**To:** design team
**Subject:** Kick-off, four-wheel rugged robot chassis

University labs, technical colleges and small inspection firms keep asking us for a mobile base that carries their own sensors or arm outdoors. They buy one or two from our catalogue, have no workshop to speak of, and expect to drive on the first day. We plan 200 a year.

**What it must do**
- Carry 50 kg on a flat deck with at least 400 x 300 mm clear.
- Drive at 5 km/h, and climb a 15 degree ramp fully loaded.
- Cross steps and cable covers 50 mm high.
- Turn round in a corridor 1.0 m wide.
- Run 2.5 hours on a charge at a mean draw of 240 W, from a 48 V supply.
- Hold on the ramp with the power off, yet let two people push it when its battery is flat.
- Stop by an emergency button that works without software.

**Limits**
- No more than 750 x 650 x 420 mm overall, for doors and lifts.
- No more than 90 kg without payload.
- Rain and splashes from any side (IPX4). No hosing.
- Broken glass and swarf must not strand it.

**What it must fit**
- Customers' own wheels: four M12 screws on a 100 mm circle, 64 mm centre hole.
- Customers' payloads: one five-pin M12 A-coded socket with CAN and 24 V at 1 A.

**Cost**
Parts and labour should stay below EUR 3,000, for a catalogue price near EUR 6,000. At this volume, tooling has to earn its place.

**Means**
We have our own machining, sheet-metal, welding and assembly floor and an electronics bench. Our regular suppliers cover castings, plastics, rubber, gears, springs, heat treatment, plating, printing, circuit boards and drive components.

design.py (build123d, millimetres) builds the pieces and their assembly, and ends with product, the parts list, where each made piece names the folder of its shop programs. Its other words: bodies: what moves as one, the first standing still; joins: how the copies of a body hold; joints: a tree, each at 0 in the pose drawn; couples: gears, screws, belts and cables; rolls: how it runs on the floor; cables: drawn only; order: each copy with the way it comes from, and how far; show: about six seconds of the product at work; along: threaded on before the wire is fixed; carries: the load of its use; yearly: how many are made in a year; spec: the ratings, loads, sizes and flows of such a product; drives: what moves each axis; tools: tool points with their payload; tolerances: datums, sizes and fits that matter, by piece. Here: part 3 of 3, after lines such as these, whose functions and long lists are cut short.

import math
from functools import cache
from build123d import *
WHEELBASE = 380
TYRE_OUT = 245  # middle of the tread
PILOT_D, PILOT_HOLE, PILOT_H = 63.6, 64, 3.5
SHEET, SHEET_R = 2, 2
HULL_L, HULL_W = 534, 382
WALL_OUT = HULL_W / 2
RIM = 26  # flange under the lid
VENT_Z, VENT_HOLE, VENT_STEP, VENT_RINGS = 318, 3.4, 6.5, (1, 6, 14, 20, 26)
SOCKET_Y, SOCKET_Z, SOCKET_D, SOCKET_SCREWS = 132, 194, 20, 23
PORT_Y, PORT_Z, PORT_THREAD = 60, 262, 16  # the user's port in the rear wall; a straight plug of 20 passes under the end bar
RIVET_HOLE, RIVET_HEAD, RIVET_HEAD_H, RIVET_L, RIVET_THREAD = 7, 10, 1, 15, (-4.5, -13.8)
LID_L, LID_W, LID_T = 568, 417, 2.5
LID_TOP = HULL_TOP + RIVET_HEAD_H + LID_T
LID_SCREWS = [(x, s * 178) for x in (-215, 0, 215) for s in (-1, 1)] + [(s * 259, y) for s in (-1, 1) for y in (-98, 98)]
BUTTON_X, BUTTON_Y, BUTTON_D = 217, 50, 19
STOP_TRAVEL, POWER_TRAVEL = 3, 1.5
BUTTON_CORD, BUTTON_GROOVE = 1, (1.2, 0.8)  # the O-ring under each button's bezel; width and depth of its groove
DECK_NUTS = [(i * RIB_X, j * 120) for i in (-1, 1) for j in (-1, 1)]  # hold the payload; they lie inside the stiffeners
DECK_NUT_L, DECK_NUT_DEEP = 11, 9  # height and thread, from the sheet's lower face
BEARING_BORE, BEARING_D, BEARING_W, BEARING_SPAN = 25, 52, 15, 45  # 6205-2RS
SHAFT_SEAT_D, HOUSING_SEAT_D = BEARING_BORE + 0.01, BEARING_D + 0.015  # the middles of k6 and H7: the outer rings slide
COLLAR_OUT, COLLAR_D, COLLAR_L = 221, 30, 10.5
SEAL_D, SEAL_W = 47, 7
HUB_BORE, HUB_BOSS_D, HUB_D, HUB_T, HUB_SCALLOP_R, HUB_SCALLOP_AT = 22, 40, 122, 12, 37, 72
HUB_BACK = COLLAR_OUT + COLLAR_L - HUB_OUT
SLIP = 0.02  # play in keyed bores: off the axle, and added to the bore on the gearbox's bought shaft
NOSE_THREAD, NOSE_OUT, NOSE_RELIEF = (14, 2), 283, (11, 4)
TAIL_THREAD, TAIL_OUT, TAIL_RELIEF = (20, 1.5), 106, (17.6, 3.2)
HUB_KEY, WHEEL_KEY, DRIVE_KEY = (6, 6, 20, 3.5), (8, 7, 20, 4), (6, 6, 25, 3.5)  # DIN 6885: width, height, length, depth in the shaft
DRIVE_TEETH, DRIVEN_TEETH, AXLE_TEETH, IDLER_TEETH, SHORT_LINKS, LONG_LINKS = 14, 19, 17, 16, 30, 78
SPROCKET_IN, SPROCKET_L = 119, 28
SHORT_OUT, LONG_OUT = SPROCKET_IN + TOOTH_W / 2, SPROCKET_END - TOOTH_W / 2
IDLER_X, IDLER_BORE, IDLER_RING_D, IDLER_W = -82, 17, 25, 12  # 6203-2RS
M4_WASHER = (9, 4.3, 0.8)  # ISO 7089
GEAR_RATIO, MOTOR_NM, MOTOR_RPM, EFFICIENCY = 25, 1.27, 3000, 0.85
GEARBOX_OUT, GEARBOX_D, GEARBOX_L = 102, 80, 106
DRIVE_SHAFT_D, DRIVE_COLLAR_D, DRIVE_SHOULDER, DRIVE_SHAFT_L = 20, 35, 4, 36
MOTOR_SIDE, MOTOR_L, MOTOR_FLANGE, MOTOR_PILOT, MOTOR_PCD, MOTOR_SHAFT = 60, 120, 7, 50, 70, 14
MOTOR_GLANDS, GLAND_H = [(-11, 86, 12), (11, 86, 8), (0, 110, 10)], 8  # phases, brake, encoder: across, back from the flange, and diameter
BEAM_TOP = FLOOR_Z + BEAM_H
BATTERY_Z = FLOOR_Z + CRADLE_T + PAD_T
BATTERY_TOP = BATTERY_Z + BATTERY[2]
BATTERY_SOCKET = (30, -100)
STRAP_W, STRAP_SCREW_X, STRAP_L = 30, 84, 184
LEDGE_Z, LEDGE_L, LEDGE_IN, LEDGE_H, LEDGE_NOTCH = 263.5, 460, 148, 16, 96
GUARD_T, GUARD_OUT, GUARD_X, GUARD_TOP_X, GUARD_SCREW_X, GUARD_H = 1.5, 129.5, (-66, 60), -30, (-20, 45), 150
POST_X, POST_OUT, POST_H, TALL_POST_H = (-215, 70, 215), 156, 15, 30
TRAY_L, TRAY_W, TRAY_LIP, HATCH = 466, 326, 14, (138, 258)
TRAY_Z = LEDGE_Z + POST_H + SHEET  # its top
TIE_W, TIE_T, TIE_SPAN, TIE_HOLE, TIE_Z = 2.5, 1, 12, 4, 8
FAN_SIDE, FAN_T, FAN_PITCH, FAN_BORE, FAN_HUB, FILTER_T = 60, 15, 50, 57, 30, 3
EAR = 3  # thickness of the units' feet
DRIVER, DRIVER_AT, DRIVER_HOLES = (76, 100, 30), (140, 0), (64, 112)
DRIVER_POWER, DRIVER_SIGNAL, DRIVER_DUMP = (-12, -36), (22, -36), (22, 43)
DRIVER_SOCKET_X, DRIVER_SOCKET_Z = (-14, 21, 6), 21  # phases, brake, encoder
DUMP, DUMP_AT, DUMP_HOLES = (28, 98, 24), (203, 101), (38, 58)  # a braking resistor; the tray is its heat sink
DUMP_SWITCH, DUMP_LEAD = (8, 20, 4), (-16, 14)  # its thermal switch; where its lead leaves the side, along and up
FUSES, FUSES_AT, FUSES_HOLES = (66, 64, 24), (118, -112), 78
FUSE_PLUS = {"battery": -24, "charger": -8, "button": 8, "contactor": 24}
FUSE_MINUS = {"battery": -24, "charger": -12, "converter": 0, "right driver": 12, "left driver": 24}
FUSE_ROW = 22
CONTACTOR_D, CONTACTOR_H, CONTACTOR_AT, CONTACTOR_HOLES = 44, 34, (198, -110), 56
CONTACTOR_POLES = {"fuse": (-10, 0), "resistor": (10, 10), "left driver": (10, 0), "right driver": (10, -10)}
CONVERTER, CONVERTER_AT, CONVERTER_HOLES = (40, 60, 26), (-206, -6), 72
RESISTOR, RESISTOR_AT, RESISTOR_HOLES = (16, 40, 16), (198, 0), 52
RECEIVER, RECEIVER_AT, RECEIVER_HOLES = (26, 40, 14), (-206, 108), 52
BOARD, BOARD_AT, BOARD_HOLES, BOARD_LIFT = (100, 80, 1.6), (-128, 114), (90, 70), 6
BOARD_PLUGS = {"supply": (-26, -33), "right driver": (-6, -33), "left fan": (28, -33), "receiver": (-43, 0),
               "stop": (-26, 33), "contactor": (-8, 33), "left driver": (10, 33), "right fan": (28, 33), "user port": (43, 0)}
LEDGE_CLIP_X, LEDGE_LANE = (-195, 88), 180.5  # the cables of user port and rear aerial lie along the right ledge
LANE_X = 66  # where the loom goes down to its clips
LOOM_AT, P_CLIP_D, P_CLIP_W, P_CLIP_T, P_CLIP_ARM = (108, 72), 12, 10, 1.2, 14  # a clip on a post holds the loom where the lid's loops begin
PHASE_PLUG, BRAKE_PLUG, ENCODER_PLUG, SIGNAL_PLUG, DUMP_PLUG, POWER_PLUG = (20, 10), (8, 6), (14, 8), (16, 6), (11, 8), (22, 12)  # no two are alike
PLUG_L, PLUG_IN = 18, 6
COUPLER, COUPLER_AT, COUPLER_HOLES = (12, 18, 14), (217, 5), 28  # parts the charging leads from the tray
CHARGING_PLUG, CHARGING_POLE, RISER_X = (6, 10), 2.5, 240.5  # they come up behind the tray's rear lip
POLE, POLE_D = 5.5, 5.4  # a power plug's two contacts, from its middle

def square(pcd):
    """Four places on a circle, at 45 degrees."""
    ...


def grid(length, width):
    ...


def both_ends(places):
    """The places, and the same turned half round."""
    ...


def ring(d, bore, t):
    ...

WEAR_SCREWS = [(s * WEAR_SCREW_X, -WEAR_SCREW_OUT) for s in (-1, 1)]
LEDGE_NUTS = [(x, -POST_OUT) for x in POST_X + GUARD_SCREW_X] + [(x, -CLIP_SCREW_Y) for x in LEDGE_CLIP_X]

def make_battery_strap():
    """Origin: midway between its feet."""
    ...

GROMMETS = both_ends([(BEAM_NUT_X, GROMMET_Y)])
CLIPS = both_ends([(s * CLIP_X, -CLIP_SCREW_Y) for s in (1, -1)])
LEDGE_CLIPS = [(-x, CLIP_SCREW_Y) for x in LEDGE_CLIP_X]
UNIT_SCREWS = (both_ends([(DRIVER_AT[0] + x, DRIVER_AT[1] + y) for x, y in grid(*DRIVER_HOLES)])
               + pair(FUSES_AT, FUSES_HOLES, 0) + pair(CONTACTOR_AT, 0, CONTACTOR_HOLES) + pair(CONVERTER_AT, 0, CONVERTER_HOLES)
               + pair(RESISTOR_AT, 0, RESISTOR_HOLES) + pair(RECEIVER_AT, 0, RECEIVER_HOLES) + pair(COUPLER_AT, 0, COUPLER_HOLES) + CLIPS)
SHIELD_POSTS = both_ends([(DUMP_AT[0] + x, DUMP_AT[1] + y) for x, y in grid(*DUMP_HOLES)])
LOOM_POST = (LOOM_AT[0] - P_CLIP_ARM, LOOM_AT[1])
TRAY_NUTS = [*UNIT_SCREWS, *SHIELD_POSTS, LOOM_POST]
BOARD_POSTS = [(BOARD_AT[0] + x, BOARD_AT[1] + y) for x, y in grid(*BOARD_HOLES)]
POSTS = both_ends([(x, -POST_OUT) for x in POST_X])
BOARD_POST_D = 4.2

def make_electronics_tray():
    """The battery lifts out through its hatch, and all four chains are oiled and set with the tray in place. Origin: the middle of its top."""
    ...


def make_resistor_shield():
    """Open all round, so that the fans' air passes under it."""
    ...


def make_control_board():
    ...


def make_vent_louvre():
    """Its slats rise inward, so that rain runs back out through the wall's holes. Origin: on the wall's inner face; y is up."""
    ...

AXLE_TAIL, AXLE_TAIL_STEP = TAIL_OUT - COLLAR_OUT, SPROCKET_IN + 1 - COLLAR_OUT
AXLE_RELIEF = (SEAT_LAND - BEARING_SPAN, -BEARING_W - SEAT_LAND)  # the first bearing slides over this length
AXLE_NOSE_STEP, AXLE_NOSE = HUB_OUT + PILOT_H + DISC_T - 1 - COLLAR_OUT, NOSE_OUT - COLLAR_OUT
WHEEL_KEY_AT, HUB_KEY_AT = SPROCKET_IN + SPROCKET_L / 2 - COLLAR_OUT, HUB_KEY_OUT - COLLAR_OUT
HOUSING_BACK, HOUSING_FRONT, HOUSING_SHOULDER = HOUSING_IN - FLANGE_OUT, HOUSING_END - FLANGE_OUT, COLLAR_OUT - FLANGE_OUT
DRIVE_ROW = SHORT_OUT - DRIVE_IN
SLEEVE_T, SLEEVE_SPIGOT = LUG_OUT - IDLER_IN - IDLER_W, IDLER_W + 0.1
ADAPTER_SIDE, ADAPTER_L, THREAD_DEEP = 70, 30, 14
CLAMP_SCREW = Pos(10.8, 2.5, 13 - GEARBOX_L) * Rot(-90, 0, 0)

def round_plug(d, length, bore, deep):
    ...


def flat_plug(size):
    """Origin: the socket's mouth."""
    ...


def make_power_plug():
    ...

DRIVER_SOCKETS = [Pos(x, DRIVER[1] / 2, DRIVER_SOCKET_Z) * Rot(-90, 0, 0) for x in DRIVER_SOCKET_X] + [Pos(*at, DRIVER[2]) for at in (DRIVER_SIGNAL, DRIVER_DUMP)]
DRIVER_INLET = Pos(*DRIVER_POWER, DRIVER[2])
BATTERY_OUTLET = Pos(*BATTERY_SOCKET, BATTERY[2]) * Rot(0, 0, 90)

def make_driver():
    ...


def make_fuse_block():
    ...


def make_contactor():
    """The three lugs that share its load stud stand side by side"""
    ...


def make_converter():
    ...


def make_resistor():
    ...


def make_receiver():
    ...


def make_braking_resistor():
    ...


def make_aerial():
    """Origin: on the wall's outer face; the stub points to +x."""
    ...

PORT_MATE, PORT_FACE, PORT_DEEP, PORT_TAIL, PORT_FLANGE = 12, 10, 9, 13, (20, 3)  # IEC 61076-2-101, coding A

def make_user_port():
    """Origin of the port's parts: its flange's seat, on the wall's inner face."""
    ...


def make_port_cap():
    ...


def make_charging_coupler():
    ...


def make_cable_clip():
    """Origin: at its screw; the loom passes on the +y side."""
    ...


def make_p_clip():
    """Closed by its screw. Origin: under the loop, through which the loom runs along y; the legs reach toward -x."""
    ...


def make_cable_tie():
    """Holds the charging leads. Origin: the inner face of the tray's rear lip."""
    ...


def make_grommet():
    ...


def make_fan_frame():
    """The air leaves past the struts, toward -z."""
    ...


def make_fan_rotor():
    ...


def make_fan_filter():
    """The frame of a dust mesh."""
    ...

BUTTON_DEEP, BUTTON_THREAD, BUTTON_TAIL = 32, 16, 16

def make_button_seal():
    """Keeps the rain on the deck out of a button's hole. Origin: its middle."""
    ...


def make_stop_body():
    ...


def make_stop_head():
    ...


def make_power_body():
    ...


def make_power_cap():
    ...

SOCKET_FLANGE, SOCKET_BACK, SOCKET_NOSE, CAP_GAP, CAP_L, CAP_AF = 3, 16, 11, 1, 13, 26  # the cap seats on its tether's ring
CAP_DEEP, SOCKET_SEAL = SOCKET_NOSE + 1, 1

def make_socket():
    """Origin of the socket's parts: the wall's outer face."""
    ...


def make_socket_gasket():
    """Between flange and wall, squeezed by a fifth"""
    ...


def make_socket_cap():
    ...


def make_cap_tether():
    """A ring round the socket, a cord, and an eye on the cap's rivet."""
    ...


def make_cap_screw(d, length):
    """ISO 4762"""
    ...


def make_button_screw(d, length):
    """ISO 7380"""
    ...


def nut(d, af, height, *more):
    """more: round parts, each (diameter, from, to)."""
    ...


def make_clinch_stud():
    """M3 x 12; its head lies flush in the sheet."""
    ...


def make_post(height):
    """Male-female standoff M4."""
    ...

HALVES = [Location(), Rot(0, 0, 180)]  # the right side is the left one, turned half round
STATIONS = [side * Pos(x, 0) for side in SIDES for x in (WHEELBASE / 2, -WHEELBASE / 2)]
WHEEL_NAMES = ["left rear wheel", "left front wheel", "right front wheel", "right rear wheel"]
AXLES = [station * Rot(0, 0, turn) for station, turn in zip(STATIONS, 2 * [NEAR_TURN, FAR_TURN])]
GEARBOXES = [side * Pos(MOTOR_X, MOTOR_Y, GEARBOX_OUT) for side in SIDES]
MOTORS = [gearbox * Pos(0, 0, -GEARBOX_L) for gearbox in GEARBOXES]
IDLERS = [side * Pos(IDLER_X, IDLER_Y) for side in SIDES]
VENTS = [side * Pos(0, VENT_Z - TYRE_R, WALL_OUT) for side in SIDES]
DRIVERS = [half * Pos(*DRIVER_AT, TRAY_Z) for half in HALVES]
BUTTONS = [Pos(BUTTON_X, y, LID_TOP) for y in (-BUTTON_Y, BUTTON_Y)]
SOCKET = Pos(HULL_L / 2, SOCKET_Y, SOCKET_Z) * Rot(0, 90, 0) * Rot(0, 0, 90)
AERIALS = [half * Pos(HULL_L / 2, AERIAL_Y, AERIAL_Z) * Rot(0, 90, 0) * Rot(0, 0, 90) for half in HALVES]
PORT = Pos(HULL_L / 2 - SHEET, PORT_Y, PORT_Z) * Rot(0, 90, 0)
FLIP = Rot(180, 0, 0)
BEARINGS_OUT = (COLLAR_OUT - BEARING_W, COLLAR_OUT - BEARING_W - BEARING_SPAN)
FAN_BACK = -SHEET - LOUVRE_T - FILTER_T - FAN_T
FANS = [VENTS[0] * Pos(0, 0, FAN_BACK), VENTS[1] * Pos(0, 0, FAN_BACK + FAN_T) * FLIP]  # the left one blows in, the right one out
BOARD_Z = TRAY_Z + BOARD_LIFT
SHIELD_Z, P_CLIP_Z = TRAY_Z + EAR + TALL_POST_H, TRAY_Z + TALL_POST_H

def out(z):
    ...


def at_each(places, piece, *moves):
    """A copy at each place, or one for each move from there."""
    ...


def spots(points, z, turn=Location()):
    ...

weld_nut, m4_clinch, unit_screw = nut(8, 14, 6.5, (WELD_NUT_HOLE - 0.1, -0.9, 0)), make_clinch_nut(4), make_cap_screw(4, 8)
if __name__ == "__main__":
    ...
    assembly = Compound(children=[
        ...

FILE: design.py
        out(BEAM_TOP) * make_battery_strap(),  # Battery strap-1
        *at_each(HALVES, make_cap_screw(6, 12), Pos(STRAP_SCREW_X, 0, BEAM_TOP + SHEET)),  # Strap screw, thread lock
        out(TRAY_Z) * make_electronics_tray(),  # Electronics tray-1
        *at_each(spots(POSTS, TRAY_Z), unit_screw),  # Tray screw, thread lock
        *at_each(spots(TRAY_NUTS, TRAY_Z - SHEET, FLIP), m4_clinch),  # Tray nut

        *at_each(spots(UNIT_SCREWS, TRAY_Z + EAR), unit_screw),  # Unit screw, nylon patch
        *at_each(spots(SHIELD_POSTS, TRAY_Z + EAR) + spots([LOOM_POST], TRAY_Z), make_post(TALL_POST_H)),  # Tall post
        *at_each(HALVES, make_resistor_shield(), Pos(*DUMP_AT, SHIELD_Z)),  # Resistor shield
        Pos(*LOOM_AT, P_CLIP_Z) * make_p_clip(),  # Loom clip-1
        *at_each(spots(SHIELD_POSTS, SHIELD_Z + GUARD_T) + spots([LOOM_POST], P_CLIP_Z + 2 * P_CLIP_T + M4_WASHER[2]), unit_screw),  # Post screw, nylon patch
        *at_each(spots(LEDGE_CLIPS, LEDGE_Z + EAR), unit_screw),  # Clip screw, nylon patch
        *at_each(spots(GROMMETS, TRAY_Z), make_grommet()),  # Grommet
        *at_each([Pos(x, y, TRAY_Z) * HALVES[y > 0] for x, y in CLIPS] + spots(LEDGE_CLIPS, LEDGE_Z), make_cable_clip()),  # Cable clip
        Pos(TRAY_L / 2 - SHEET, SOCKET_Y, TRAY_Z + TIE_Z) * make_cable_tie(),  # Cable tie-1
        *at_each(DRIVERS, make_driver()),  # Motor driver
        *at_each(DRIVERS, flat_plug(PHASE_PLUG), DRIVER_SOCKETS[0]),  # Phase plug
        *at_each(DRIVERS, flat_plug(BRAKE_PLUG), DRIVER_SOCKETS[1]),  # Brake plug
        *at_each(DRIVERS, flat_plug(ENCODER_PLUG), DRIVER_SOCKETS[2]),  # Encoder plug
        *at_each(DRIVERS, flat_plug(SIGNAL_PLUG), DRIVER_SOCKETS[3]),  # Signal plug
        *at_each(DRIVERS, flat_plug(DUMP_PLUG), DRIVER_SOCKETS[4]),  # Resistor plug
        *at_each(HALVES, make_braking_resistor(), Pos(*DUMP_AT, TRAY_Z)),  # Braking resistor
        Pos(*COUPLER_AT, TRAY_Z) * make_charging_coupler(),  # Charging coupler-1
        Pos(*COUPLER_AT, TRAY_Z + COUPLER[2]) * flat_plug(CHARGING_PLUG),  # Charging plug-1
        *at_each([driver * DRIVER_INLET for driver in DRIVERS] + [out(BATTERY_Z) * BATTERY_OUTLET], make_power_plug()),  # Power plug
        Pos(*FUSES_AT, TRAY_Z) * make_fuse_block(),  # Fuse block-1
        Pos(*CONTACTOR_AT, TRAY_Z) * make_contactor(),  # Contactor-1
        Pos(*CONVERTER_AT, TRAY_Z) * make_converter(),  # Converter-1
        Pos(*RESISTOR_AT, TRAY_Z) * make_resistor(),  # Precharge resistor-1
        Pos(*RECEIVER_AT, TRAY_Z) * make_receiver(),  # Receiver-1
        *at_each(spots(BOARD_POSTS, TRAY_Z - SHEET), ring(BOARD_POST_D, 3, BOARD_LIFT + SHEET)),  # Board post
        Pos(*BOARD_AT, BOARD_Z) * make_control_board(),  # Control board-1
        *at_each(spots(BOARD_POSTS, BOARD_Z + BOARD[2]), make_cap_screw(3, 6)),  # Board screw, nylon patch
        *at_each(VENTS, make_vent_louvre(), out(-SHEET)),  # Vent louvre
        *at_each(VENTS, make_fan_filter(), out(FAN_BACK + FAN_T)),  # Fan filter
        *at_each(FANS, make_fan_frame()),  # Fan frame
        *at_each(FANS, make_fan_rotor()),  # Fan rotor
        *at_each(VENTS, make_button_screw(4, 35), *spots(grid(FAN_PITCH, FAN_PITCH), 0)),  # Fan screw
        *at_each(VENTS, nut(4, 7, 3.2, (6.2, 3.2, 5)), *spots(grid(FAN_PITCH, FAN_PITCH), FAN_BACK, FLIP)),  # Fan nut
        SOCKET * make_socket(),  # Charging socket-1
        SOCKET * make_socket_gasket(),  # Socket gasket-1
        SOCKET * make_socket_cap(),  # Socket cap-1
        SOCKET * make_cap_tether(),  # Cap tether-1
        *at_each([SOCKET], make_clinch_stud(), *spots(grid(SOCKET_SCREWS, SOCKET_SCREWS), 0, FLIP)),  # Socket stud
        *at_each([SOCKET], nut(3, 5.5, 2.4, (4.8, 2.4, 4)), *spots(grid(SOCKET_SCREWS, SOCKET_SCREWS), -SHEET - SOCKET_SEAL - SOCKET_FLANGE, FLIP)),  # Socket nut
        *at_each(AERIALS, make_aerial()),  # Aerial
        *at_each(AERIALS, nut(6.35, 8, 2), out(-SHEET) * FLIP),  # Aerial nut
        PORT * make_user_port(),  # User port-1
        PORT * out(SHEET) * nut(PORT_THREAD, 19, 3),  # Port nut-1
        PORT * make_port_cap(),  # Port cap-1
        BUTTONS[0] * make_stop_body(),  # Emergency stop body-1
        BUTTONS[0] * make_stop_head(),  # Emergency stop head-1
        BUTTONS[1] * make_power_body(),  # Power button body-1
        BUTTONS[1] * make_power_cap(),  # Power button cap-1
        *at_each(BUTTONS, make_button_seal(), out(BUTTON_GROOVE[1] / 2)),  # Button seal
        *at_each(BUTTONS, nut(BUTTON_D, 22, 2.5), out(-LID_T) * FLIP),  # Button nut
        *at_each(BUTTONS, round_plug(BUTTON_TAIL + 4, 10, BUTTON_TAIL, 6), out(6 - BUTTON_DEEP) * FLIP),  # Button plug
    ])


# ---------------------------------------------------------------- product

PALE, DARK, BLACK = "#dfe1e5 paint", "#383d44 paint", "#1b1d21 paint"
STEEL, WHEEL_STEEL, ALUMINIUM = "mild steel S235", "structural steel S355", "aluminium 5052-H32"
RATIO = GEAR_RATIO * DRIVEN_TEETH / DRIVE_TEETH  # 33.9, for 1.39 m/s
SIDE_NAMES = ["left", "right"]
UP, DOWN, FRONT, REAR = [0, 0, 1], [0, 0, -1], [-1, 0, 0], [1, 0, 0]


def made(name, material, finish, **more):
    return {name: {"folder": name.lower().replace(" ", "_"), "material": material, "finish": finish, **more}}


def bought(what, finish, grams, material, *threads, **more):
    return {"bought": what, "finish": finish, "grams": grams, "material": material, **({"threads": list(threads)} if threads else {}), **more}


def thread(d, pitch, z0, z1, at=(0, 0), male=False):
    return {"male": male, "d": d, "pitch": pitch, "from": [*at, z0], "to": [*at, z1]}


def some(name, k, per=1):
    """The copies of a piece that belong to the k-th side, wheel or unit, counted from 0."""
    return [f"{name}-{k * per + n + 1}" for n in range(per)]


def one(name, k=0):
    return some(name, k)[0]


def where(place):
    return list(place.position)


def put(copies, way, travel):
    return {"put": copies if isinstance(copies, list) else [copies], "from": list(way), "travel": travel}


def bring(copies, *moves):
    """moves: (way, travel), from the copies' place outward."""
    return {"put": copies if isinstance(copies, list) else [copies], "path": [[travel * w for w in way] for way, travel in moves]}


def outward(side, sign=1):
    return [0, sign * (1 if side else -1), 0]


MOTOR = "brushless servo motor 60 mm, 48 V 400 W, 3000 rpm, 1.27 N m, with 24 V holding brake 1.3 N m, 2500-line encoder and three leads"
GEARBOX = "planetary gearbox 80 mm with 90 mm square output flange and reinforced bearings, two stages, 25:1, 110 N m, radial load 2000 N at mid-shaft, keyway 25 long at the shoulder"
IDLER = f"chain idler sprocket 08B-1, {IDLER_TEETH} teeth, on a sealed ball bearing 6203-2RS"
FAN = "axial fan 60 x 60 x 15, 24 V 2 W, 28 m3/h"
STOP = "emergency stop button 19 mm, 27 mm head, twist release, 3 NC, 5 A, IP65"
POWER = "latching stainless push button 19 mm, conical bezel, 2 poles, 5 A, IP65, with harness socket"
CHARGER = "flanged panel socket 20 mm, 2 poles, 10 A, with flange gasket and screw cap"
pieces = {
    **made("Hull tub", STEEL, PALE), **made("Rear wall", STEEL, PALE),
    **made("Front wall", STEEL, PALE), **made("Doubler", STEEL, PALE), **made("Cross member", STEEL, PALE), **made("Ledge", STEEL, PALE),
    **made("Idler lug", STEEL, PALE), **made("Battery tray", STEEL, PALE),
    **made("Lid", ALUMINIUM, PALE), **made("Lid stiffener", ALUMINIUM, PALE), **made("Lid gasket", "foam", "black foam"),  # the foams are closed-cell EPDM
    **made("Side fender", STEEL, DARK), **made("End bar", STEEL, DARK), **made("Strip", STEEL, BLACK),
    **made("Tyre", "rubber NR", "#1c1e22 rubber"), **made("Tyre base", "rubber NR", "black rubber"),
    **made("Outer dish", WHEEL_STEEL, BLACK), **made("Inner dish", WHEEL_STEEL, BLACK),
    **made("Centre disc", "stainless steel 304", "polished stainless steel"), **made("Hub", "steel C45", BLACK),
    **made("Axle", "alloy steel 42CrMo4", "zinc steel", threads=[
        thread(*NOSE_THREAD, AXLE_NOSE, AXLE_NOSE_STEP + NOSE_RELIEF[1], male=True), thread(*TAIL_THREAD, AXLE_TAIL, AXLE_TAIL_STEP - TAIL_RELIEF[1], male=True)]),
    **made("Bearing housing", "aluminium 6061-T6", "black anodised aluminium"), **made("Housing gasket", "card", "#3f5d4a plastic"),  # oil-proof gasket paper
    **made("Bearing spacer", STEEL, "blackened steel"), **made("Sprocket spacer", STEEL, "blackened steel"),
    **made("Motor bracket", STEEL, "zinc steel"), **made("Gusset", STEEL, "zinc steel"),
    **made("Drive sprocket", "steel C45", "blackened steel"), **made("Double sprocket", "steel C45", "blackened steel"),
    **made("Idler slider", STEEL, "zinc steel"), **made("Idler sleeve", "stainless steel 303", "stainless steel"), **made("Vent louvre", "PA12", "black plastic"),
    **made("Chain guard", ALUMINIUM, "aluminium"), **made("Electronics tray", ALUMINIUM, "aluminium"), **made("Control board", "FR4", "green plastic"),
    **made("Wear strip", "acetal (POM)", "white plastic"), **made("Resistor shield", ALUMINIUM, "aluminium"),
    **made("Battery strap", "steel DC01", "zinc steel"), **made("Battery pad", "foam", "black foam"), **made("Strap pad", "foam", "black foam"),
    **{name: {"bought": size} for name, size in {
        "Bracket screw, thread lock": "ISO4762 M8x20", "Bracket washer": "ISO7089 M8", "Idler screw": "ISO4762 M8x35", "Jack screw, nylon patch": "ISO4762 M6x80",  # threaded to the head
        "Gearbox screw, thread lock": "ISO4762 M6x16", "Motor screw, thread lock": "ISO4762 M5x16", "Set screw, thread lock": "ISO4026 M6x8",
        "Strap screw, thread lock": "ISO4762 M6x12", "Tray screw, thread lock": "ISO4762 M4x8", "Guard screw, thread lock": "ISO4762 M4x8", "Unit screw, nylon patch": "ISO4762 M4x8",
        "Clamp screw": "ISO4762 M4x12", "Board screw, nylon patch": "ISO4762 M3x6", "Socket stud": "STUD M3x12", "Socket nut": "ISO10511 M3", "Fan nut": "ISO10511 M4", "Axle nut, thread lock": "ISO4035 M20x1.5",
        "Wear strip screw, nylon patch": "ISO4762 M4x12", "Post screw, nylon patch": "ISO4762 M4x8", "Clip screw, nylon patch": "ISO4762 M4x8", "Small washer": "ISO7089 M4",
        "Wear strip nut": "CLINCH M4", "Strap nut": "CLINCH M6", "Fender nut": "CLINCH M5", "Ledge nut": "CLINCH M4", "Tray nut": "CLINCH M4", "Board post": "STANDOFF M3x8",
        "Bearing inner ring": "BEARING 6205", "Bearing outer ring": "BEARING 6205"}.items()},
    **{name: {"bought": size, "finish": "stainless steel"} for name, size in {
        "Lid screw, nylon patch": "ISO7380 M5x16", "Fender screw, thread lock": "ISO7380 M5x10", "Fan screw": "ISO7380 M4x35",
        "Housing screw, thread lock": "ISO4762 M8x30", "Wheel screw, thread lock": "ISO4762 M12x16"}.items()},
    **{name: bought("hexagon weld nut DIN 929 M8", PALE, 6, "steel", thread(8, 1.25, -0.9, 6.5)) for name in ("Weld nut", "Housing nut")},
    "Rivet nut": bought("blind rivet nut M5, flat head, closed end, sheet 0.5-3, steel", "zinc steel", 2.8, "zinc steel", thread(5, 0.8, *RIVET_THREAD)),
    "Deck nut": bought("self-clinching nut M6, closed end, stainless, for aluminium sheet", "stainless steel", 6.5, "stainless steel 303", thread(6, 1, -0.9, DECK_NUT_DEEP)),
    "Centre nut": bought("serrated flange nut M14, stainless A2, DIN 6923", "polished stainless steel", 35, "stainless steel 304", thread(*NOSE_THREAD, 0, 14)),
    "Idler sprocket": bought(IDLER, "steel", 170, "steel C45"), "Idler inner ring": bought(IDLER, "bright steel", 25, "bearing steel 100Cr6"),
    "Idler washer": bought("large or penny washer ISO7093 M8, 24 x 2, zinc steel", "zinc steel", 6, "zinc steel"),
    "Tray post": bought("brass spacer post M4 x 15, male-female, 7 across flats", "brass", 5.4, "brass",
                        thread(4, 0.7, -1, -8, male=True), thread(4, 0.7, POST_H, POST_H - 8)),
    "Tall post": bought("stainless spacer post M4 x 30, male-female, 7 across flats", "stainless steel", 10, "stainless steel 303",  # it passes little heat up to the shield
                        thread(4, 0.7, -1, -8, male=True), thread(4, 0.7, TALL_POST_H, TALL_POST_H - 8)),
    "Circlip": bought("bore circlip DIN 472 52 x 2, groove 55 x 2.15", "blackened spring steel", 8.8, "spring steel", flexible=True),
    "Shaft seal": bought("rotary shaft seal 30 x 47 x 7, type AS, nbr", "black rubber", 16, "rubber"),
    "Hub key": bought("parallel key DIN6885 A 6 x 6 x 20, steel C45", "bright steel", 5.3, "steel C45"),
    "Sprocket key": bought("parallel key DIN6885 A 8 x 7 x 20, steel C45", "bright steel", 8, "steel C45"),
    "Drive key": bought("parallel key DIN6885 A 6 x 6 x 25, steel C45", "bright steel", 6.7, "steel C45"),
    "Axle sprocket": bought(f"hub sprocket 08B-1, {AXLE_TEETH} teeth, hardened, finished bore 25 H7 with keyway 8, no set screws", "steel", 426, "steel C45"),
    "Short chain": bought(f"roller chain 08B-1, simplex, {SHORT_LINKS} pitches", "grey steel", 8.9 * SHORT_LINKS, "steel"),
    "Long chain": bought(f"roller chain 08B-1, simplex, {LONG_LINKS} pitches", "grey steel", 8.9 * LONG_LINKS, "steel"),
    "Gearbox housing": bought(GEARBOX, "aluminium", 2150, "steel", *[thread(5, 0.8, -GEARBOX_L, THREAD_DEEP - GEARBOX_L, p) for p in square(MOTOR_PCD)]),
    "Gearbox output": bought(GEARBOX, "steel", 700, "steel"),
    "Gearbox input": bought(GEARBOX, "steel", 250, "steel", {"male": False, "d": 4, "pitch": 0.7, "from": where(CLAMP_SCREW * out(-3.1)), "to": where(CLAMP_SCREW * out(-14))}),
    "Motor stator": bought(MOTOR, "black paint", 800, "aluminium"), "Motor rotor": bought(MOTOR, "steel", 380, "steel"),
    "Motor brake": bought(MOTOR, "dark grey paint", 350, "steel"), "Motor encoder": bought(MOTOR, "black plastic", 70, "pa6"),
    "Phase plug": bought("keyed power plug MR60, 3 poles, 35 A, 60 A peak", "yellow plastic", 7, "pa6"),
    "Brake plug": bought("keyed latching plug, 2 poles, 3 A", "black plastic", 1, "pa6"),
    "Encoder plug": bought("keyed latching signal plug, 14 poles, 2 A", "green plastic", 3, "pa6"),
    "Signal plug": bought("keyed latching signal plug, 5 poles, 3 A", "white plastic", 2, "pa6"),
    "Resistor plug": bought("keyed latching plug, 4 poles, 13 A", "red plastic", 3, "pa6"),
    "Charging plug": bought("keyed power plug XT30, 2 poles, 15 A", "yellow plastic", 1, "pa6"),
    "Charging coupler": bought("flanged socket XT30, 2 poles, 15 A", "yellow plastic", 4, "pa6"),
    "Power plug": bought("keyed power plug XT60, 2 poles, 60 A", "yellow plastic", 8, "pa6"),
    "Button plug": bought("keyed harness plug for 19 mm buttons, 5 A", "blue plastic", 4, "pa6"),
    "Battery": bought("lithium battery pack 48 V 15 Ah, 720 Wh, with BMS protection and thermistor, 60 A, two carrying loops", "blue plastic", 5000, "pvc"),
    "Motor driver": bought("brushless servo driver 48 V, 20 A, 40 A peak, CAN, with braking chopper, input for its resistor's thermal switch, brake output and brake release input",
                           "black anodised aluminium", 350, "aluminium"),
    "Braking resistor": bought("aluminium-housed braking resistor 6.8 ohm 150 W, with thermal switch that opens at 100 C and four-core silicone lead", "gold anodised aluminium", 180, "aluminium"),
    "Fuse block": bought("fuse block with minus bus, 58 V, fuses 40 A, 10 A and 5 A", "black plastic", 130, "pa6"),
    "Contactor": bought("DC contactor 60 V 50 A, coil 24 V 4 W", "grey plastic", 190, "pa6"),
    "Converter": bought("DC-DC converter 48 V to 24 V, 3 A", "aluminium", 130, "aluminium"),
    "Precharge resistor": bought("aluminium-housed resistor 100 ohm 25 W", "gold anodised aluminium", 25, "aluminium"),
    "Receiver": bought("diversity radio receiver 2.4 GHz, 5 V, SBUS, with two aerial sockets", "black plastic", 15, "abs"),
    "Aerial": bought("angled stub aerial 2.4 GHz on an SMA bulkhead", "black plastic", 9, "brass", thread(6.35, 0.7, -1, -9, male=True)),
    "Aerial nut": bought("SMA bulkhead nut 1/4-36", "brass", 0.5, "brass", thread(6.35, 0.7, 0, 2)),
    "User port": bought("circular connector M12 A, 5 pins, panel socket, rear mount, with seal, 60 V, 4 A", "nickel", 20, "nickel brass",
                        thread(PORT_THREAD, 1.5, PORT_FACE, 0, male=True), thread(PORT_MATE, 1, PORT_FACE, PORT_FACE - PORT_DEEP)),
    "Port nut": bought("hex lock nut M16x1.5, 19 across flats, 3 high", "nickel", 3, "nickel brass", thread(PORT_THREAD, 1.5, 0, 3)),
    "Port cap": bought("screw cap for M12 sockets, IP67", "black plastic", 2, "pa6", thread(PORT_MATE, 1, PORT_FACE - PORT_DEEP + 2, PORT_FACE, male=True)),
    "Cable clip": bought("nylon loom clip 20 x 8, M4", "white plastic", 1, "pa6"),
    "Loom clip": bought("nylon P-clip 12 mm, 10 wide, M4, black", "black plastic", 1, "pa6", flexible=True),
    "Cable tie": bought("cable tie 2.5 x 100, nylon, 80 N", "white plastic", 0.3, "pa66", flexible=True),
    "Grommet": bought("rubber grommet for a 60 mm hole, 60 x 52, 2 mm panel", "black rubber", 9, "rubber", flexible=True),
    "Fan frame": bought(FAN, "black plastic", 26, "pbt, glass-filled"), "Fan rotor": bought(FAN, "dark grey plastic", 18, "pbt, glass-filled"),
    "Fan filter": bought("dust mesh in a frame, 60 mm", "black plastic", 5, "abs"),
    "Emergency stop body": bought(STOP, "stainless steel", 25, "stainless steel 304", thread(BUTTON_D, 1, 0, -BUTTON_THREAD, male=True)),
    "Emergency stop head": bought(STOP, "#d01820 plastic", 6, "pa6"),
    "Power button body": bought(POWER, "stainless steel", 22, "stainless steel 304", thread(BUTTON_D, 1, 0, -BUTTON_THREAD, male=True)),
    "Power button cap": bought(POWER, "stainless steel", 4, "stainless steel 304"),
    "Button seal": {"bought": "ORING 19x1", "finish": "black rubber", "material": "rubber EPDM"},
    "Button nut": bought("hex lock nut M19x1, 22 across flats, 2.5 high", "nickel", 3, "nickel brass", thread(BUTTON_D, 1, 0, 2.5)),
    "Charging socket": bought(CHARGER, "black plastic", 18, "pa6", thread(SOCKET_D, 1, SOCKET_NOSE, 0, male=True)),
    "Socket gasket": bought(CHARGER, "black rubber", 1, "rubber EPDM"),
    "Socket cap": bought(CHARGER, "black plastic", 5, "pa6", thread(SOCKET_D, 1, CAP_GAP, CAP_DEEP)),
    "Cap tether": bought(CHARGER, "light grey plastic", 0.3, "pa6", flexible=True),
}

bodies, joints, couples, drives = {"hull": ["Hull tub-1"]}, [], [], []
SPROCKETS = [one(piece, k) for k in range(2) for piece in ("Double sprocket", "Axle sprocket")]
for k, name in enumerate(WHEEL_NAMES):
    bodies[name] = [*[one(piece, k) for piece in ("Axle", "Bearing spacer", "Sprocket spacer", "Sprocket key", "Axle nut, thread lock", "Hub key", "Hub", "Centre disc", "Centre nut",
                                                  "Inner dish", "Outer dish", "Tyre", "Tyre base")], SPROCKETS[k], *some("Bearing inner ring", k, 2), *some("Wheel screw, thread lock", k, 4)]
    joints.append({"name": name, "type": "hinge", "on": "hull", "moves": name, "at": where(STATIONS[k] * out(BEARINGS_OUT[0])), "axis": [0, -1, 0]})
for k, side in enumerate(SIDE_NAMES):
    near, far = WHEEL_NAMES[2 * k:2 * k + 2]
    for name, place, parts, more in ((f"{side} drive shaft", GEARBOXES[k], ("Gearbox output", "Drive key", "Drive sprocket"), some("Set screw, thread lock", k, 2)),
                                     (f"{side} rotor", MOTORS[k], ("Motor rotor", "Gearbox input", "Clamp screw"), []),
                                     (f"{side} idler", IDLERS[k] * out(LONG_OUT), ("Idler sprocket",), []), (f"{side} fan", FANS[k], ("Fan rotor",), [])):
        bodies[name] = [one(piece, k) for piece in parts] + more
        joints.append({"name": name, "type": "hinge", "on": "hull", "moves": name, "at": where(place), "axis": [0, -1, 0]})
    couples += [
        {"follows": f"{side} drive shaft", "drive": near, "between": [one("Drive sprocket", k), one("Double sprocket", k)], "belt": one("Short chain", k)},
        {"follows": far, "drive": near, "between": [one("Axle sprocket", k), one("Double sprocket", k)], "belt": one("Long chain", k)},
        {"follows": f"{side} idler", "drive": near, "between": [one("Idler sprocket", k), one("Double sprocket", k)], "belt": one("Long chain", k)},
        {"follows": f"{side} rotor", "drive": f"{side} drive shaft", "ratio": GEAR_RATIO, "between": [one("Gearbox input", k), one("Gearbox output", k)], "unit": True}]
    torque = round(MOTOR_NM * RATIO * EFFICIENCY)
    drives.append({"joint": near, "by": [one("Motor stator", k), one("Motor rotor", k)], "rated": torque, "peak": 2 * torque, "speed": round(6 * MOTOR_RPM / RATIO), "brake": True})
for place, name, fixed, moving, travel in ((BUTTONS[0], "stop button", "Emergency stop body-1", "Emergency stop head-1", STOP_TRAVEL),
                                           (BUTTONS[1], "power button", "Power button body-1", "Power button cap-1", POWER_TRAVEL)):
    bodies[name] = [moving]
    joints.append({"name": name, "type": "slide", "on": "hull", "moves": name, "at": where(place), "axis": DOWN, "range": [0, travel], "holds_by": [moving, fixed]})

# Seams are TIG or MIG welds: those of the end walls and the wheels run through, the others are stitched. Weld nuts are projection-welded.
# A plug's "press" is the grip of its contacts and, on all but the XT and MR types, its latch
DRIVER_LEADS = ["Phase plug", "Brake plug", "Encoder plug", "Signal plug", "Resistor plug", "Power plug"]
WEAR_NUTS = [[copy for copy, (x, _) in zip(some("Wear strip nut", 0, 4), both_ends(WEAR_SCREWS)) if x * end > 0] for end in (1, -1)]  # of each cross member
joins = [["Rear wall-1", "Hull tub-1", "weld"], ["Front wall-1", "Hull tub-1", "weld"], ["Battery tray-1", "Hull tub-1", "weld"], ["Lid gasket-1", "Hull tub-1", "glue"],
         ["Battery pad-1", "Battery tray-1", "glue"], ["Strap pad-1", "Battery strap-1", "glue"], ["Power plug-3", "Battery-1", "press"],
         ["Button plug-1", "Emergency stop body-1", "press"], ["Button plug-2", "Power button body-1", "press"],
         *[[copy, "Lid-1", "press"] for copy in some("Deck nut", 0, len(DECK_NUTS))],
         *[[rivet, "Hull tub-1" if abs(y) > WALL_OUT - RIM else "Rear wall-1" if x > 0 else "Front wall-1", "crimp"]
           for rivet, (x, y) in zip(some("Rivet nut", 0, len(LID_SCREWS)), LID_SCREWS)],
         *[[copy, wall, "press"] for k, wall in enumerate(("Hull tub-1", "Hull tub-1", "Rear wall-1", "Front wall-1")) for copy in some("Fender nut", k, 4)],
         *[[copy, "Rear wall-1", "press"] for copy in some("Socket stud", 0, 4)],
         ["Cable tie-1", "Electronics tray-1", "tie"], ["Charging plug-1", "Charging coupler-1", "press"],
         *[[copy, "Electronics tray-1", "press"] for copy in some("Tray nut", 0, len(TRAY_NUTS)) + some("Board post", 0, 4)],
         *[[copy, "Electronics tray-1", "snap"] for copy in some("Grommet", 0, len(GROMMETS))]]
for k in range(2):
    joins += [*[[one(piece, k), "Hull tub-1", "weld"] for piece in ("Doubler", "Cross member", "Ledge", "Idler lug")],
              *[[copy, one("Cross member", k), "weld"] for copy in some("Weld nut", k, 4)], [one("Strap nut", k), one("Cross member", k), "press"],
              *[[copy, one("Cross member", k), "press"] for copy in WEAR_NUTS[k]],
              *[[copy, one("Doubler", k), "weld"] for copy in some("Housing nut", k, 8)], [one("Idler lug", k), one("Ledge", k), "weld"],
              *[[copy, one("Ledge", k), "press"] for copy in some("Ledge nut", k, len(LEDGE_NUTS))], [one("Lid stiffener", k), "Lid-1", "weld"],
              *[[copy, one("Motor bracket", k), "weld"] for copy in some("Gusset", k, 2)],
              [one("Drive key", k), one("Gearbox output", k), "press"], [one("Gearbox input", k), one("Motor rotor", k), "clamp"],
              *[[one(plug, k), one("Motor driver", k), "press"] for plug in DRIVER_LEADS]]
for k in range(4):
    joins += [[one("Shaft seal", k), one("Bearing housing", k), "press"], [one("Circlip", k), one("Bearing housing", k), "snap"],
              *[[copy, one("Axle", k), "press"] for copy in some("Bearing inner ring", k, 2) + some("Hub key", k) + some("Sprocket key", k)],
              [one("Inner dish", k), one("Outer dish", k), "weld"], [one("Tyre", k), one("Tyre base", k), "overmould"],
              *[[one(rubber, k), one(half, k), "overmould"] for rubber in ("Tyre", "Tyre base") for half in ("Inner dish", "Outer dish")]]


def key_way(k):
    return list(Vector(1, 0, 0).transform(Matrix((AXLES[k]).wrapped.Transformation()), is_direction=True))


order = [{"put": ["Hull tub-1"]}, *[put(some("Fender nut", k, 4), outward(k, -1), 10) for k in range(2)]]
for k in range(2):
    order += [{"group": f"doubler {k + 1}", "steps": [{"put": some("Doubler", k)}, put(some("Housing nut", k, 8), outward(k, -1), 10)]}, put(f"@doubler {k + 1}", outward(k, -1), 60)]
order.append(put("Battery tray-1", UP, 300))
for k in range(2):
    end = [1 - 2 * k, 0, 0]
    order += [{"group": f"beam {k + 1}", "steps": [{"put": some("Cross member", k)}, put(some("Weld nut", k, 4), DOWN, 20), put(some("Strap nut", k) + WEAR_NUTS[k], DOWN, 20)]},
              put(f"@beam {k + 1}", end, 220), put(one("Idler lug", k), outward(k, -1), 60),
              {"group": f"ledge {k + 1}", "steps": [{"put": some("Ledge", k)}, put(some("Ledge nut", k, len(LEDGE_NUTS)), DOWN, 20)]}, put(f"@ledge {k + 1}", outward(k, -1), 60)]
order += [{"group": "rear wall", "steps": [{"put": ["Rear wall-1"]}, put(some("Fender nut", 2, 4), FRONT, 10), put(some("Socket stud", 0, 4), REAR, 14)]}, put("@rear wall", REAR, 40),
          {"group": "front wall", "steps": [{"put": ["Front wall-1"]}, put(some("Fender nut", 3, 4), REAR, 10)]}, put("@front wall", FRONT, 40),
          put(some("Rivet nut", 0, len(LID_SCREWS)), UP, 20), bring("Socket gasket-1", (FRONT, 30), (UP, 200)),
          bring("Charging socket-1", (FRONT, 16), (UP, 120), (FRONT, 30), (UP, 80)), bring(some("Socket nut", 0, 4), (FRONT, 29), (UP, 130), (FRONT, 10), (UP, 70)),
          put(["Socket cap-1", "Cap tether-1"], REAR, 20), bring("User port-1", (FRONT, 40), (UP, 120)), put("Port nut-1", REAR, 12), put("Port cap-1", REAR, 12),
          *[bring(one("Wear strip", k), (UP, 15), (outward(k, -1), 40), (UP, 260)) for k in range(2)],
          put(some("Small washer", 0, 4), UP, 10), put(some("Wear strip screw, nylon patch", 0, 4), UP, 16),
          *[step for k, (away, back) in enumerate(((REAR, FRONT), (FRONT, REAR))) for step in (put(one("Aerial", k), away, 15), bring(one("Aerial nut", k), (back, 40), (UP, 120)))],
          *[step for k, (piece, way) in enumerate((("Side fender-1", outward(0)), ("Side fender-2", outward(1)), ("End bar-1", REAR), ("End bar-2", FRONT)))
            for step in (put(piece, way, 60), put(some("Strip", k, 2), way, 20), put(some("Fender screw, thread lock", k, 4), way, 20))]]
# The bearings are pressed onto the axle by their inner rings, and slide into the housing. The hub holds the axle while its nuts are tightened.
for k in range(4):
    away, back = outward(k // 2), outward(k // 2, -1)
    bearings = list(zip(some("Bearing outer ring", k, 2), some("Bearing inner ring", k, 2)))
    order += [{"group": f"cartridge {k + 1}", "steps": [
        {"put": some("Axle", k)}, put(list(bearings[0]), back, 120), put(one("Bearing spacer", k), back, 105), put(list(bearings[1]), back, 75),
        put(one("Bearing housing", k), away, 135), put(one("Circlip", k), back, 60), put(one("Shaft seal", k), away, 65), put(one("Sprocket spacer", k), back, 60),
        put(one("Sprocket key", k), key_way(k), 12), put(one("Hub key", k), key_way(k), 12), put(one("Housing gasket", k), back, 90)]},
        put(f"@cartridge {k + 1}", away, 95), put(some("Housing screw, thread lock", k, 4), away, 35),
        put(one("Hub", k), away, 55), put(one("Centre disc", k), away, 28), put(one("Centre nut", k), away, 25),
        bring(SPROCKETS[k], (back, 45), (UP, 270)), bring(one("Axle nut, thread lock", k), (back, 20), (UP, 240))]
# The jack screw only sets the long chain's slack, and the idler's screw locks it.
# The short chain is set by the bracket's slots, the drive sprocket into line by its set screws.
# A drive unit comes down beside the axle's tail, and its heel slides out under it.
for k, side in enumerate(SIDE_NAMES):
    away, back = outward(k), outward(k, -1)
    order += [{"group": f"{side} idler", "steps": [{"put": some("Idler sleeve", k)}, put([one("Idler sprocket", k), one("Idler inner ring", k)], back, 16),
                                                   put(one("Idler washer", k), back, 10), put(one("Idler screw", k), back, 40), put(one("Idler slider", k), away, 16)]},
              bring(f"@{side} idler", (DOWN, 58), (back, 50), (UP, 260)), bring(one("Jack screw, nylon patch", k), (UP, 84), (back, 30), (UP, 110)),
              {"put": some("Long chain", k), "in_place": "opened"}]
for k, side in enumerate(SIDE_NAMES):
    away, back, end = outward(k), outward(k, -1), [1 - 2 * k, 0, 0]
    order += [{"group": f"{side} drive", "steps": [
        {"put": some("Motor bracket", k)}, put(some("Gusset", k, 2), back, 70),
        put([one(piece, k) for piece in ("Gearbox housing", "Gearbox output", "Gearbox input")], back, 45), put(some("Gearbox screw, thread lock", k, 4), back, 115),
        put([one(piece, k) for piece in ("Motor stator", "Motor rotor", "Motor brake", "Motor encoder")], back, 35), put(some("Motor screw, thread lock", k, 4), back, 135),
        put(one("Clamp screw", k), UP, 50), put(one("Drive key", k), end, 12), put(one("Drive sprocket", k), away, 40),
        *[put(screw, way, 20) for screw, way in zip(some("Set screw, thread lock", k, 2), (end, UP))]]},
        bring(f"@{side} drive", (back, 5), (UP, 280)), put(some("Bracket washer", k, 4), UP, 20), put(some("Bracket screw, thread lock", k, 4), UP, 25),
        {"put": some("Short chain", k), "in_place": "opened"}]
for k in range(2):
    away, back = outward(k), outward(k, -1)
    order += [put(one("Chain guard", k), UP, 30), put(some("Guard screw, thread lock", k, 2), UP, 12), put(some("Tray post", k, 3), UP, 15),
              put(one("Vent louvre", k), back, 30), put(one("Fan filter", k), back, 30),
              put([one("Fan frame", k), one("Fan rotor", k)], back, 30), put(some("Fan screw", k, 4), away, 40), put(some("Fan nut", k, 4), back, 10)]
order += [
    bring([one("Cable clip", len(CLIPS) + k) for k in range(len(LEDGE_CLIPS))], (UP, 15), (outward(1, -1), 50), (UP, 120)),
    put(some("Clip screw, nylon patch", 0, len(LEDGE_CLIPS)), UP, 12),
    put("Battery pad-1", UP, 290), put("Battery-1", UP, 290),
    {"group": "strap", "steps": [{"put": ["Battery strap-1"]}, put("Strap pad-1", DOWN, 120)]}, put("@strap", UP, 280), put(some("Strap screw, thread lock", 0, 2), UP, 16),
    {"group": "electronics", "steps": [
        {"put": ["Electronics tray-1"]}, put(some("Tray nut", 0, len(TRAY_NUTS)), DOWN, 10), put(some("Board post", 0, 4), DOWN, 12), put(some("Grommet", 0, len(GROMMETS)), UP, 10),
        put(some("Motor driver", 0, 2) + some("Braking resistor", 0, 2) + ["Fuse block-1", "Contactor-1", "Converter-1", "Precharge resistor-1", "Receiver-1"]
            + ["Charging coupler-1", "Control board-1"] + some("Cable clip", 0, len(CLIPS)), UP, 30),
        put(some("Unit screw, nylon patch", 0, len(UNIT_SCREWS)), UP, 12), put(some("Board screw, nylon patch", 0, 4), UP, 10),
        put(some("Tall post", 0, len(SHIELD_POSTS) + 1), UP, 15), put(some("Resistor shield", 0, 2) + ["Loom clip-1"], UP, 20), put("Small washer-5", UP, 10),
        put(some("Post screw, nylon patch", 0, len(SHIELD_POSTS) + 1), UP, 12)]},
    put("@electronics", UP, 100), put(some("Tray screw, thread lock", 0, len(POSTS)), UP, 12), {"put": ["Cable tie-1"], "in_place": "tied"},
    *[put([one(plug, k) for plug in DRIVER_LEADS[:3]], outward(k, -1), 10) for k in range(2)],
    put(some("Signal plug", 0, 2) + some("Resistor plug", 0, 2) + some("Power plug", 0, 3) + ["Charging plug-1"], UP, 10)]

for k, name in enumerate(WHEEL_NAMES):
    away = outward(k // 2)
    # Base and tread aren't slid onto the welded rim but vulcanised over it in their moulds
    order += [{"group": name, "steps": [{"put": some("Inner dish", k)}, put(one("Outer dish", k), away, 36), put(one("Tyre base", k), away, 80), put(one("Tyre", k), away, 95)]},
              put(f"@{name}", away, 90), put(some("Wheel screw, thread lock", k, 4), away, 20)]
order += [put("Lid gasket-1", UP, 20),
          {"group": "stop button", "steps": [{"put": ["Emergency stop body-1", "Emergency stop head-1"]}, put("Button seal-1", DOWN, 36)]},
          {"group": "power button", "steps": [{"put": ["Power button body-1", "Power button cap-1"]}, put("Button seal-2", DOWN, 36)]},
          {"group": "lid", "steps": [{"put": ["Lid-1"]}, put(some("Deck nut", 0, len(DECK_NUTS)), DOWN, 20), put(some("Lid stiffener", 0, 2), DOWN, 50), put("@stop button", UP, 36), put("@power button", UP, 36),
                                     put(some("Button nut", 0, 2), DOWN, 34), put(some("Button plug", 0, 2), DOWN, 10)]},
          put("@lid", UP, 60), put(some("Lid screw, nylon patch", 0, len(LID_SCREWS)), UP, 20)]


def lead(d, colour, *corners):
    """A cable on the hull's body through corners, each rounded to a little over three diameters."""
    p = [Vector(*c) for c in corners]
    ways = [(b - a).normalized() for a, b in zip(p, p[1:])]
    through = [(p[0], ways[0])]
    for corner, a, b in zip(p[1:], ways, ways[1:]):
        setback = 3.3 * d * math.tan(math.radians(a.get_angle(b)) / 2)
        through += [(corner - a * setback, a), (corner + b * setback, b)]
    through.append((p[-1], ways[-1]))
    return {"d": d, "finish": f"{colour} rubber", "through": [["hull", list(point), list(way)] for point, way in through]}


def arch(d, colour, start, z, *rest):
    """A lead that rises from one terminal to z, runs on through the corners (x, y, or x, y, z), and drops into the last."""
    *middle, end = rest
    middle = [c if len(c) == 3 else (*c, z) for c in middle]
    return lead(d, colour, start, (*start[:2], z), *middle, (*end[:2], middle[-1][2] if middle else z), end)


def on_tray(at, x, y, z, side=0):
    s = -1 if side else 1
    return s * (at[0] + x), s * (at[1] + y), TRAY_Z + z


def lane(y, x0, z0, x1, z1):
    """Down to the tray at x0, through the clips, and up again at x1."""
    return [(x0, y, z0), (x0, y, TRAY_Z + 4), (x1, y, TRAY_Z + 4), (x1, y, z1)]


def clipped(x, z, y):
    """Through the loom clip, x and z off its middle, and on to the lane at y."""
    x, z = LOOM_AT[0] + x, P_CLIP_Z + P_CLIP_T + P_CLIP_D / 2 + z
    return [(x, LOOM_AT[1] - 18, z), (x, y, z), (LANE_X + 14, y, z), (LANE_X - 8, y, TRAY_Z + 4), (-LANE_X, y, TRAY_Z + 4)]


PLUG_TOP = PLUG_L - PLUG_IN
plus = {name: on_tray(FUSES_AT, x, FUSE_ROW, FUSES[2] - 2) for name, x in FUSE_PLUS.items()}
minus = {name: on_tray(FUSES_AT, x, -FUSE_ROW, FUSES[2] - 2) for name, x in FUSE_MINUS.items()}
pole = {name: on_tray(CONTACTOR_AT, x, y, CONTACTOR_H + 6) for name, (x, y) in CONTACTOR_POLES.items()}
header = {name: on_tray(BOARD_AT, x, y, BOARD_LIFT + BOARD[2]) for name, (x, y) in BOARD_PLUGS.items()}
inlet = [[on_tray(DRIVER_AT, DRIVER_POWER[0] + s * POLE, DRIVER_POWER[1], DRIVER[2] - PLUG_IN, k) for s in (1, -1)] for k in range(2)]
signal = [on_tray(DRIVER_AT, *DRIVER_SIGNAL, DRIVER[2] + PLUG_TOP, k) for k in range(2)]
outlet = [(BATTERY_SOCKET[0], BATTERY_SOCKET[1] + s * POLE, BATTERY_TOP - PLUG_IN) for s in (1, -1)]
button = [(BUTTON_X + x, BUTTON_Y, LID_TOP - BUTTON_DEEP - 4) for x in (-5, 0, 5)]
stop = (BUTTON_X, -BUTTON_Y, button[0][2])
charge = [(HULL_L / 2 - SOCKET_BACK, SOCKET_Y + y, SOCKET_Z) for y in (-4, 4)]
charging_plug = [on_tray(COUPLER_AT, 0, s * CHARGING_POLE, COUPLER[2] + PLUG_TOP) for s in (1, -1)]
coupler = [on_tray(COUPLER_AT, s * CHARGING_POLE, -COUPLER[1] / 2, COUPLER[2] - 3) for s in (-1, 1)]
aerial = [where(place * out(-9)) for place in AERIALS]
dump = [[on_tray(DUMP_AT, -DUMP[0] / 2 - free, *DUMP_LEAD, k) for free in (0, 17)] for k in range(2)]
dump_plug = [on_tray(DRIVER_AT, *DRIVER_DUMP, DRIVER[2] + PLUG_TOP, k) for k in range(2)]


def fan_lead(side, pin, colour):
    """From a fan's front edge to one of the two pins of its header."""
    x, y, z = header[f"{SIDE_NAMES[side]} fan"]
    x, wall, level = x + 1.25 * pin, (WALL_OUT + FAN_BACK + FAN_T / 2) * outward(side)[1], VENT_Z - 12 + pin
    way = [(x, wall, level)] if side else [(x + 2, wall, level), (x + 2, y - 30, level)]  # the left one passes between hatch and driver
    return lead(1.5, colour, (-FAN_SIDE / 2, wall, level), *way, (x, y, level), (x, y, z))


# Rails
#   48 V, 22 A rated and 44 A peak: battery, 40 A fuse, contactor, both drivers; back through the fuse block's minus bus. Wires of 6 mm2.
#     Over 56 V each driver's chopper switches its braking resistor in (460 W at most), so that it still brakes with a full, cold or cut-off battery.
#     At 100 C the resistor's thermal switch opens, and the driver ramps down and sets its brake. The harness is rated 105 C.
#   48 V, 1.2 A: 5 A fuse, power button. One of its poles feeds the converter, the other the precharge resistor to the contactor's load side,
#     so that the closed contactor can't feed the converter back when the button is off.
#   54.6 V, 5 A: charging socket, coupler, 10 A fuse, battery.
#   24 V, 2 A: converter (3 A) to the control board, which makes 5 V and 3.3 V, switches both fans, and gives the user port 1 A.
#     A current limiter holds the port to 1.3 A (1.55 at most) and cuts it off after 3.5 ms, so that a short there leaves the rail up, at 2.6 A at most.
#   24 V safe, 0.8 A: from the board through the stop button's first contact; it feeds the contactor's coil, and each driver's brake output and enable.
#   24 V release, 0.6 A: from an outside supply at the user port, through the stop button's third contact and the rest contacts of a relay, to both drivers.
#     The relay is open while the robot is on. So it lifts the brakes only of a robot that is switched off, to be pushed, and the stop button sets them again.
#     The controller reads the port's release pin, and doesn't drive while that is live.
# Each motor has three leads to its driver: phases (11 A, 22 A peak; 2.5 mm2), brake and encoder. Each driver has one to the board: CAN, 24 V safe and release.
# The user port has one cable to the board: 24 V, ground, CAN for commands and odometry, and release.
# The stop button's second contact goes to an input of the board; the receiver has one cable to the board and one to each aerial.
# Each fan has two leads to the board. The buttons' leads are long enough to lift the lid by 150 and pull their plugs; their loops lie away from the braking resistor.
# Between the clips the leads are laced together; they are drawn apart and without the plugs on the board
cables = [
    arch(5, "red", outlet[0], 328, plus["battery"]),
    arch(5, "black", outlet[1], 328, minus["battery"]),
    arch(5, "red", plus["contactor"], 340, pole["fuse"]),
    arch(5, "red", pole["left driver"], 346, inlet[0][0]),
    arch(5, "black", minus["left driver"], 354, inlet[0][1]),
    arch(5, "red", pole["right driver"], 341, (160, -150), *lane(-141, LANE_X, 341, -112, 346), inlet[1][0]),
    arch(5, "black", minus["right driver"], 338, *lane(-134, LANE_X, 338, -104, 339), inlet[1][1]),
    arch(2.5, "red", button[0], 322, (button[0][0], 32), (156, 32), (156, 14), (186, 14, 334), (186, -62, 334), (plus["button"][0], -62, 334), plus["button"]),
    arch(2.5, "red", button[1], 322, (button[1][0], 14), (196, -6, 327), (140, -6, 327), (140, 38, 327), (118, 38, 327), *clipped(2, 1.8, 149), (-LANE_X, 149, 344), (-186, 149, 344),
         (-186, -20, 344), on_tray(CONVERTER_AT, 8, -24, CONVERTER[2])),
    arch(2.5, "black", minus["converter"], 316, (minus["converter"][0], -152), *lane(-147, LANE_X, 316, -90, 326), (-90, -16, 326), (-200, -16, 326), on_tray(CONVERTER_AT, -8, -24, CONVERTER[2])),
    arch(2.5, "red", button[2], 316, (button[2][0], 26), (130, 26), (130, 8), (180, 8), on_tray(RESISTOR_AT, 0, 14, RESISTOR[2])),
    arch(2.5, "red", on_tray(RESISTOR_AT, 0, -14, RESISTOR[2]), 336, pole["resistor"]),
    *[lead(3, colour, start, (RISER_X, *start[1:]), (RISER_X, start[1], z), (RISER_X, end[1], z), (*end[:2], z), end)
      for colour, start, end, z in zip(("red", "black"), charge, charging_plug, (320, 326))],
    lead(3, "red", coupler[0], (coupler[0][0], -68, coupler[0][2]), (coupler[0][0], -68, 320), (plus["charger"][0], -68, 320), (*plus["charger"][:2], 320), plus["charger"]),
    lead(3, "black", coupler[1], (coupler[1][0], -72, coupler[1][2]), (226, -72, 326), (226, -157, 326), (minus["charger"][0], -157, 326), (*minus["charger"][:2], 326), minus["charger"]),
    arch(4, "grey", on_tray(CONVERTER_AT, 0, 24, CONVERTER[2]), 322, header["supply"]),
    lead(3.5, "grey", on_tray(CONTACTOR_AT, -14, CONTACTOR_D / 2, 10), (184, 0, TRAY_Z + 10), (184, 0, 321), (106, 0, 321), *clipped(-1.8, 2.4, 145),
         (-LANE_X, 145, 330), (*header["contactor"][:2], 330), header["contactor"]),
    arch(5, "grey", stop, 314, (170, -16), (60, -16), (60, 20), (100, 20), *clipped(-2.6, -2.2, 134), (-LANE_X, 134, 338), header["stop"]),
    arch(5, "grey", signal[0], 341, (112, -12), (111, 26, 315), *clipped(2.6, -2.2, 140), (-LANE_X, 140, 322), header["left driver"]),
    arch(5, "grey", signal[1], 340, header["right driver"]),
    *[lead(4.5, "white", start, bend, (*bend[:2], 338), (*end[:2], 338), end) for (start, bend), end in zip(dump, dump_plug)],
    *[fan_lead(k, pin, colour) for k in range(2) for pin, colour in ((-1, "red"), (1, "black"))],
    lead(4, "violet", where(PORT * out(-PORT_TAIL)), (234, PORT_Y, PORT_Z), (234, LEDGE_LANE, LEDGE_Z + 4.5), (-110, LEDGE_LANE, LEDGE_Z + 4.5), (-110, LEDGE_LANE, 314),
         (-110, 132, 314), (*header["user port"][:2], 314), header["user port"]),
    arch(3, "grey", header["receiver"], 314, on_tray(RECEIVER_AT, 0, 0, RECEIVER[2])),
    lead(2, "black", on_tray(RECEIVER_AT, 0, -12, RECEIVER[2]), on_tray(RECEIVER_AT, 0, -12, 26), on_tray(RECEIVER_AT, -40, -12, 26), (-246, *aerial[1][1:]), aerial[1]),
    lead(2, "black", on_tray(RECEIVER_AT, 0, 12, RECEIVER[2]), on_tray(RECEIVER_AT, 0, 12, 26), (RECEIVER_AT[0], LEDGE_LANE, TRAY_Z + 26),
         (RECEIVER_AT[0], LEDGE_LANE, LEDGE_Z + 1.2), (246, LEDGE_LANE, LEDGE_Z + 1.2), (246, PORT_Y, PORT_Z - 8), (246, *aerial[0][1:]), aerial[0]),
    *[lead(d, colour, where(MOTORS[k] * Pos(x, MOTOR_SIDE / 2 + GLAND_H, -back)), (*where(MOTORS[k] * Pos(x, 0, -back))[:2], TRAY_Z + DRIVER_SOCKET_Z),
           where(DRIVERS[k] * socket * out(PLUG_TOP)))
      for k in range(2) for (x, back, _), socket, d, colour in zip(MOTOR_GLANDS, DRIVER_SOCKETS, (7, 4, 6), ("orange", "black", "green"))],
]


def fit(d, z, size, ra=1.6):
    """A round face about a piece's z axis, away from its keyway."""
    return {"at": [-d / 2, 0, z], "size": size, "ra": ra}


def flanks(key, x, z, place=0.008):
    """Both flanks of a keyway; a broached one holds its width to JS9."""
    return [{"at": [x, s * key[0] / 2, z], "place": place} for s in (-1, 1)]


def fits(*features):
    return {"general": "ISO 2768-mK", "features": list(features)}


product = {
    "name": "Four-wheel skid-steer robot chassis",
    "yearly": 200,
    "pieces": pieces,
    "bodies": bodies,
    "joins": joins,
    "joints": joints,
    "couples": couples,
    "drives": drives,
    "rolls": {"along": FRONT, "wheels": [[name, one("Tyre", k)] for k, name in enumerate(WHEEL_NAMES)]},
    "tools": [{"on": "Lid-1", "at": [0, 0, LID_TOP], "payload_kg": 50}],
    "carries": [{"on": ["Lid-1"], "newtons": 490}],
    "cables": cables,
    "order": order,
    "show": [{"move": {"power button": POWER_TRAVEL}, "seconds": 0.4}, {"move": {"roll": 940, "left fan": 1800, "right fan": 1800}, "seconds": 2.5},
             {"move": {"roll": 0, "left fan": 3600, "right fan": 3600}, "seconds": 2.5}, {"move": {"stop button": STOP_TRAVEL}, "seconds": 0.4}],
    "spec": {"size": [680, 580, 380], "grams": 79000, "volts": 48, "watts": 240, "run_hours": 2.5, "use": "vehicle, outdoor", "mates": [["Hub-1", "PCD 100"]],
             # The drive's peak torque, and the side force of a loaded skid turn on two wheels
             "loads": [{"joint": WHEEL_NAMES[0], "newton_metres": drives[0]["peak"]},
                       {"on": "Tyre-1", "newtons": 630, "way": [0, 1, 0], "at": [WHEELBASE / 2, -TYRE_OUT, 0]}]},
    "tolerances": {
        "Axle": fits(*[fit(d, z, "js6", 0.8) for d, z in ((SHAFT_SEAT_D, -BEARING_W / 2), (SHAFT_SEAT_D, -BEARING_SPAN - BEARING_W / 2), (BEARING_BORE - SLIP, sum(AXLE_RELIEF) / 2),
                                                          (BEARING_BORE - SLIP, WHEEL_KEY_AT), (HUB_BORE - SLIP, HUB_KEY_AT))], fit(COLLAR_D, COLLAR_L / 2, "h9", 0.4),
                     *flanks(WHEEL_KEY, BEARING_BORE / 2 - 2, WHEEL_KEY_AT, 0.015), *flanks(HUB_KEY, HUB_BORE / 2 - 2, HUB_KEY_AT, 0.015)),
        "Bearing housing": fits(fit(HOUSING_SEAT_D, HOUSING_SHOULDER - BEARING_W / 2, "JS7"), fit(SEAL_D, HOUSING_FRONT - SEAL_W / 2, "H8")),
        "Hub": fits(fit(HUB_BORE, HUB_BACK / 2, "H7"), fit(PILOT_D, PILOT_H / 2, "h9"), *flanks(HUB_KEY, HUB_BORE / 2 + 1.5, HUB_BACK / 2)),
        "Double sprocket": fits(fit(BEARING_BORE, SPROCKET_L / 2, "H7"), *flanks(WHEEL_KEY, BEARING_BORE / 2 + 1.5, SPROCKET_L / 2)),
        "Drive sprocket": fits(fit(DRIVE_SHAFT_D + SLIP, DRIVE_ROW, "JS7"), *flanks(DRIVE_KEY, DRIVE_SHAFT_D / 2 + 1.5, DRIVE_ROW)),
        "Idler sleeve": fits(fit(IDLER_BORE - SLIP, -SLEEVE_SPIGOT / 2, "h7"))},
}
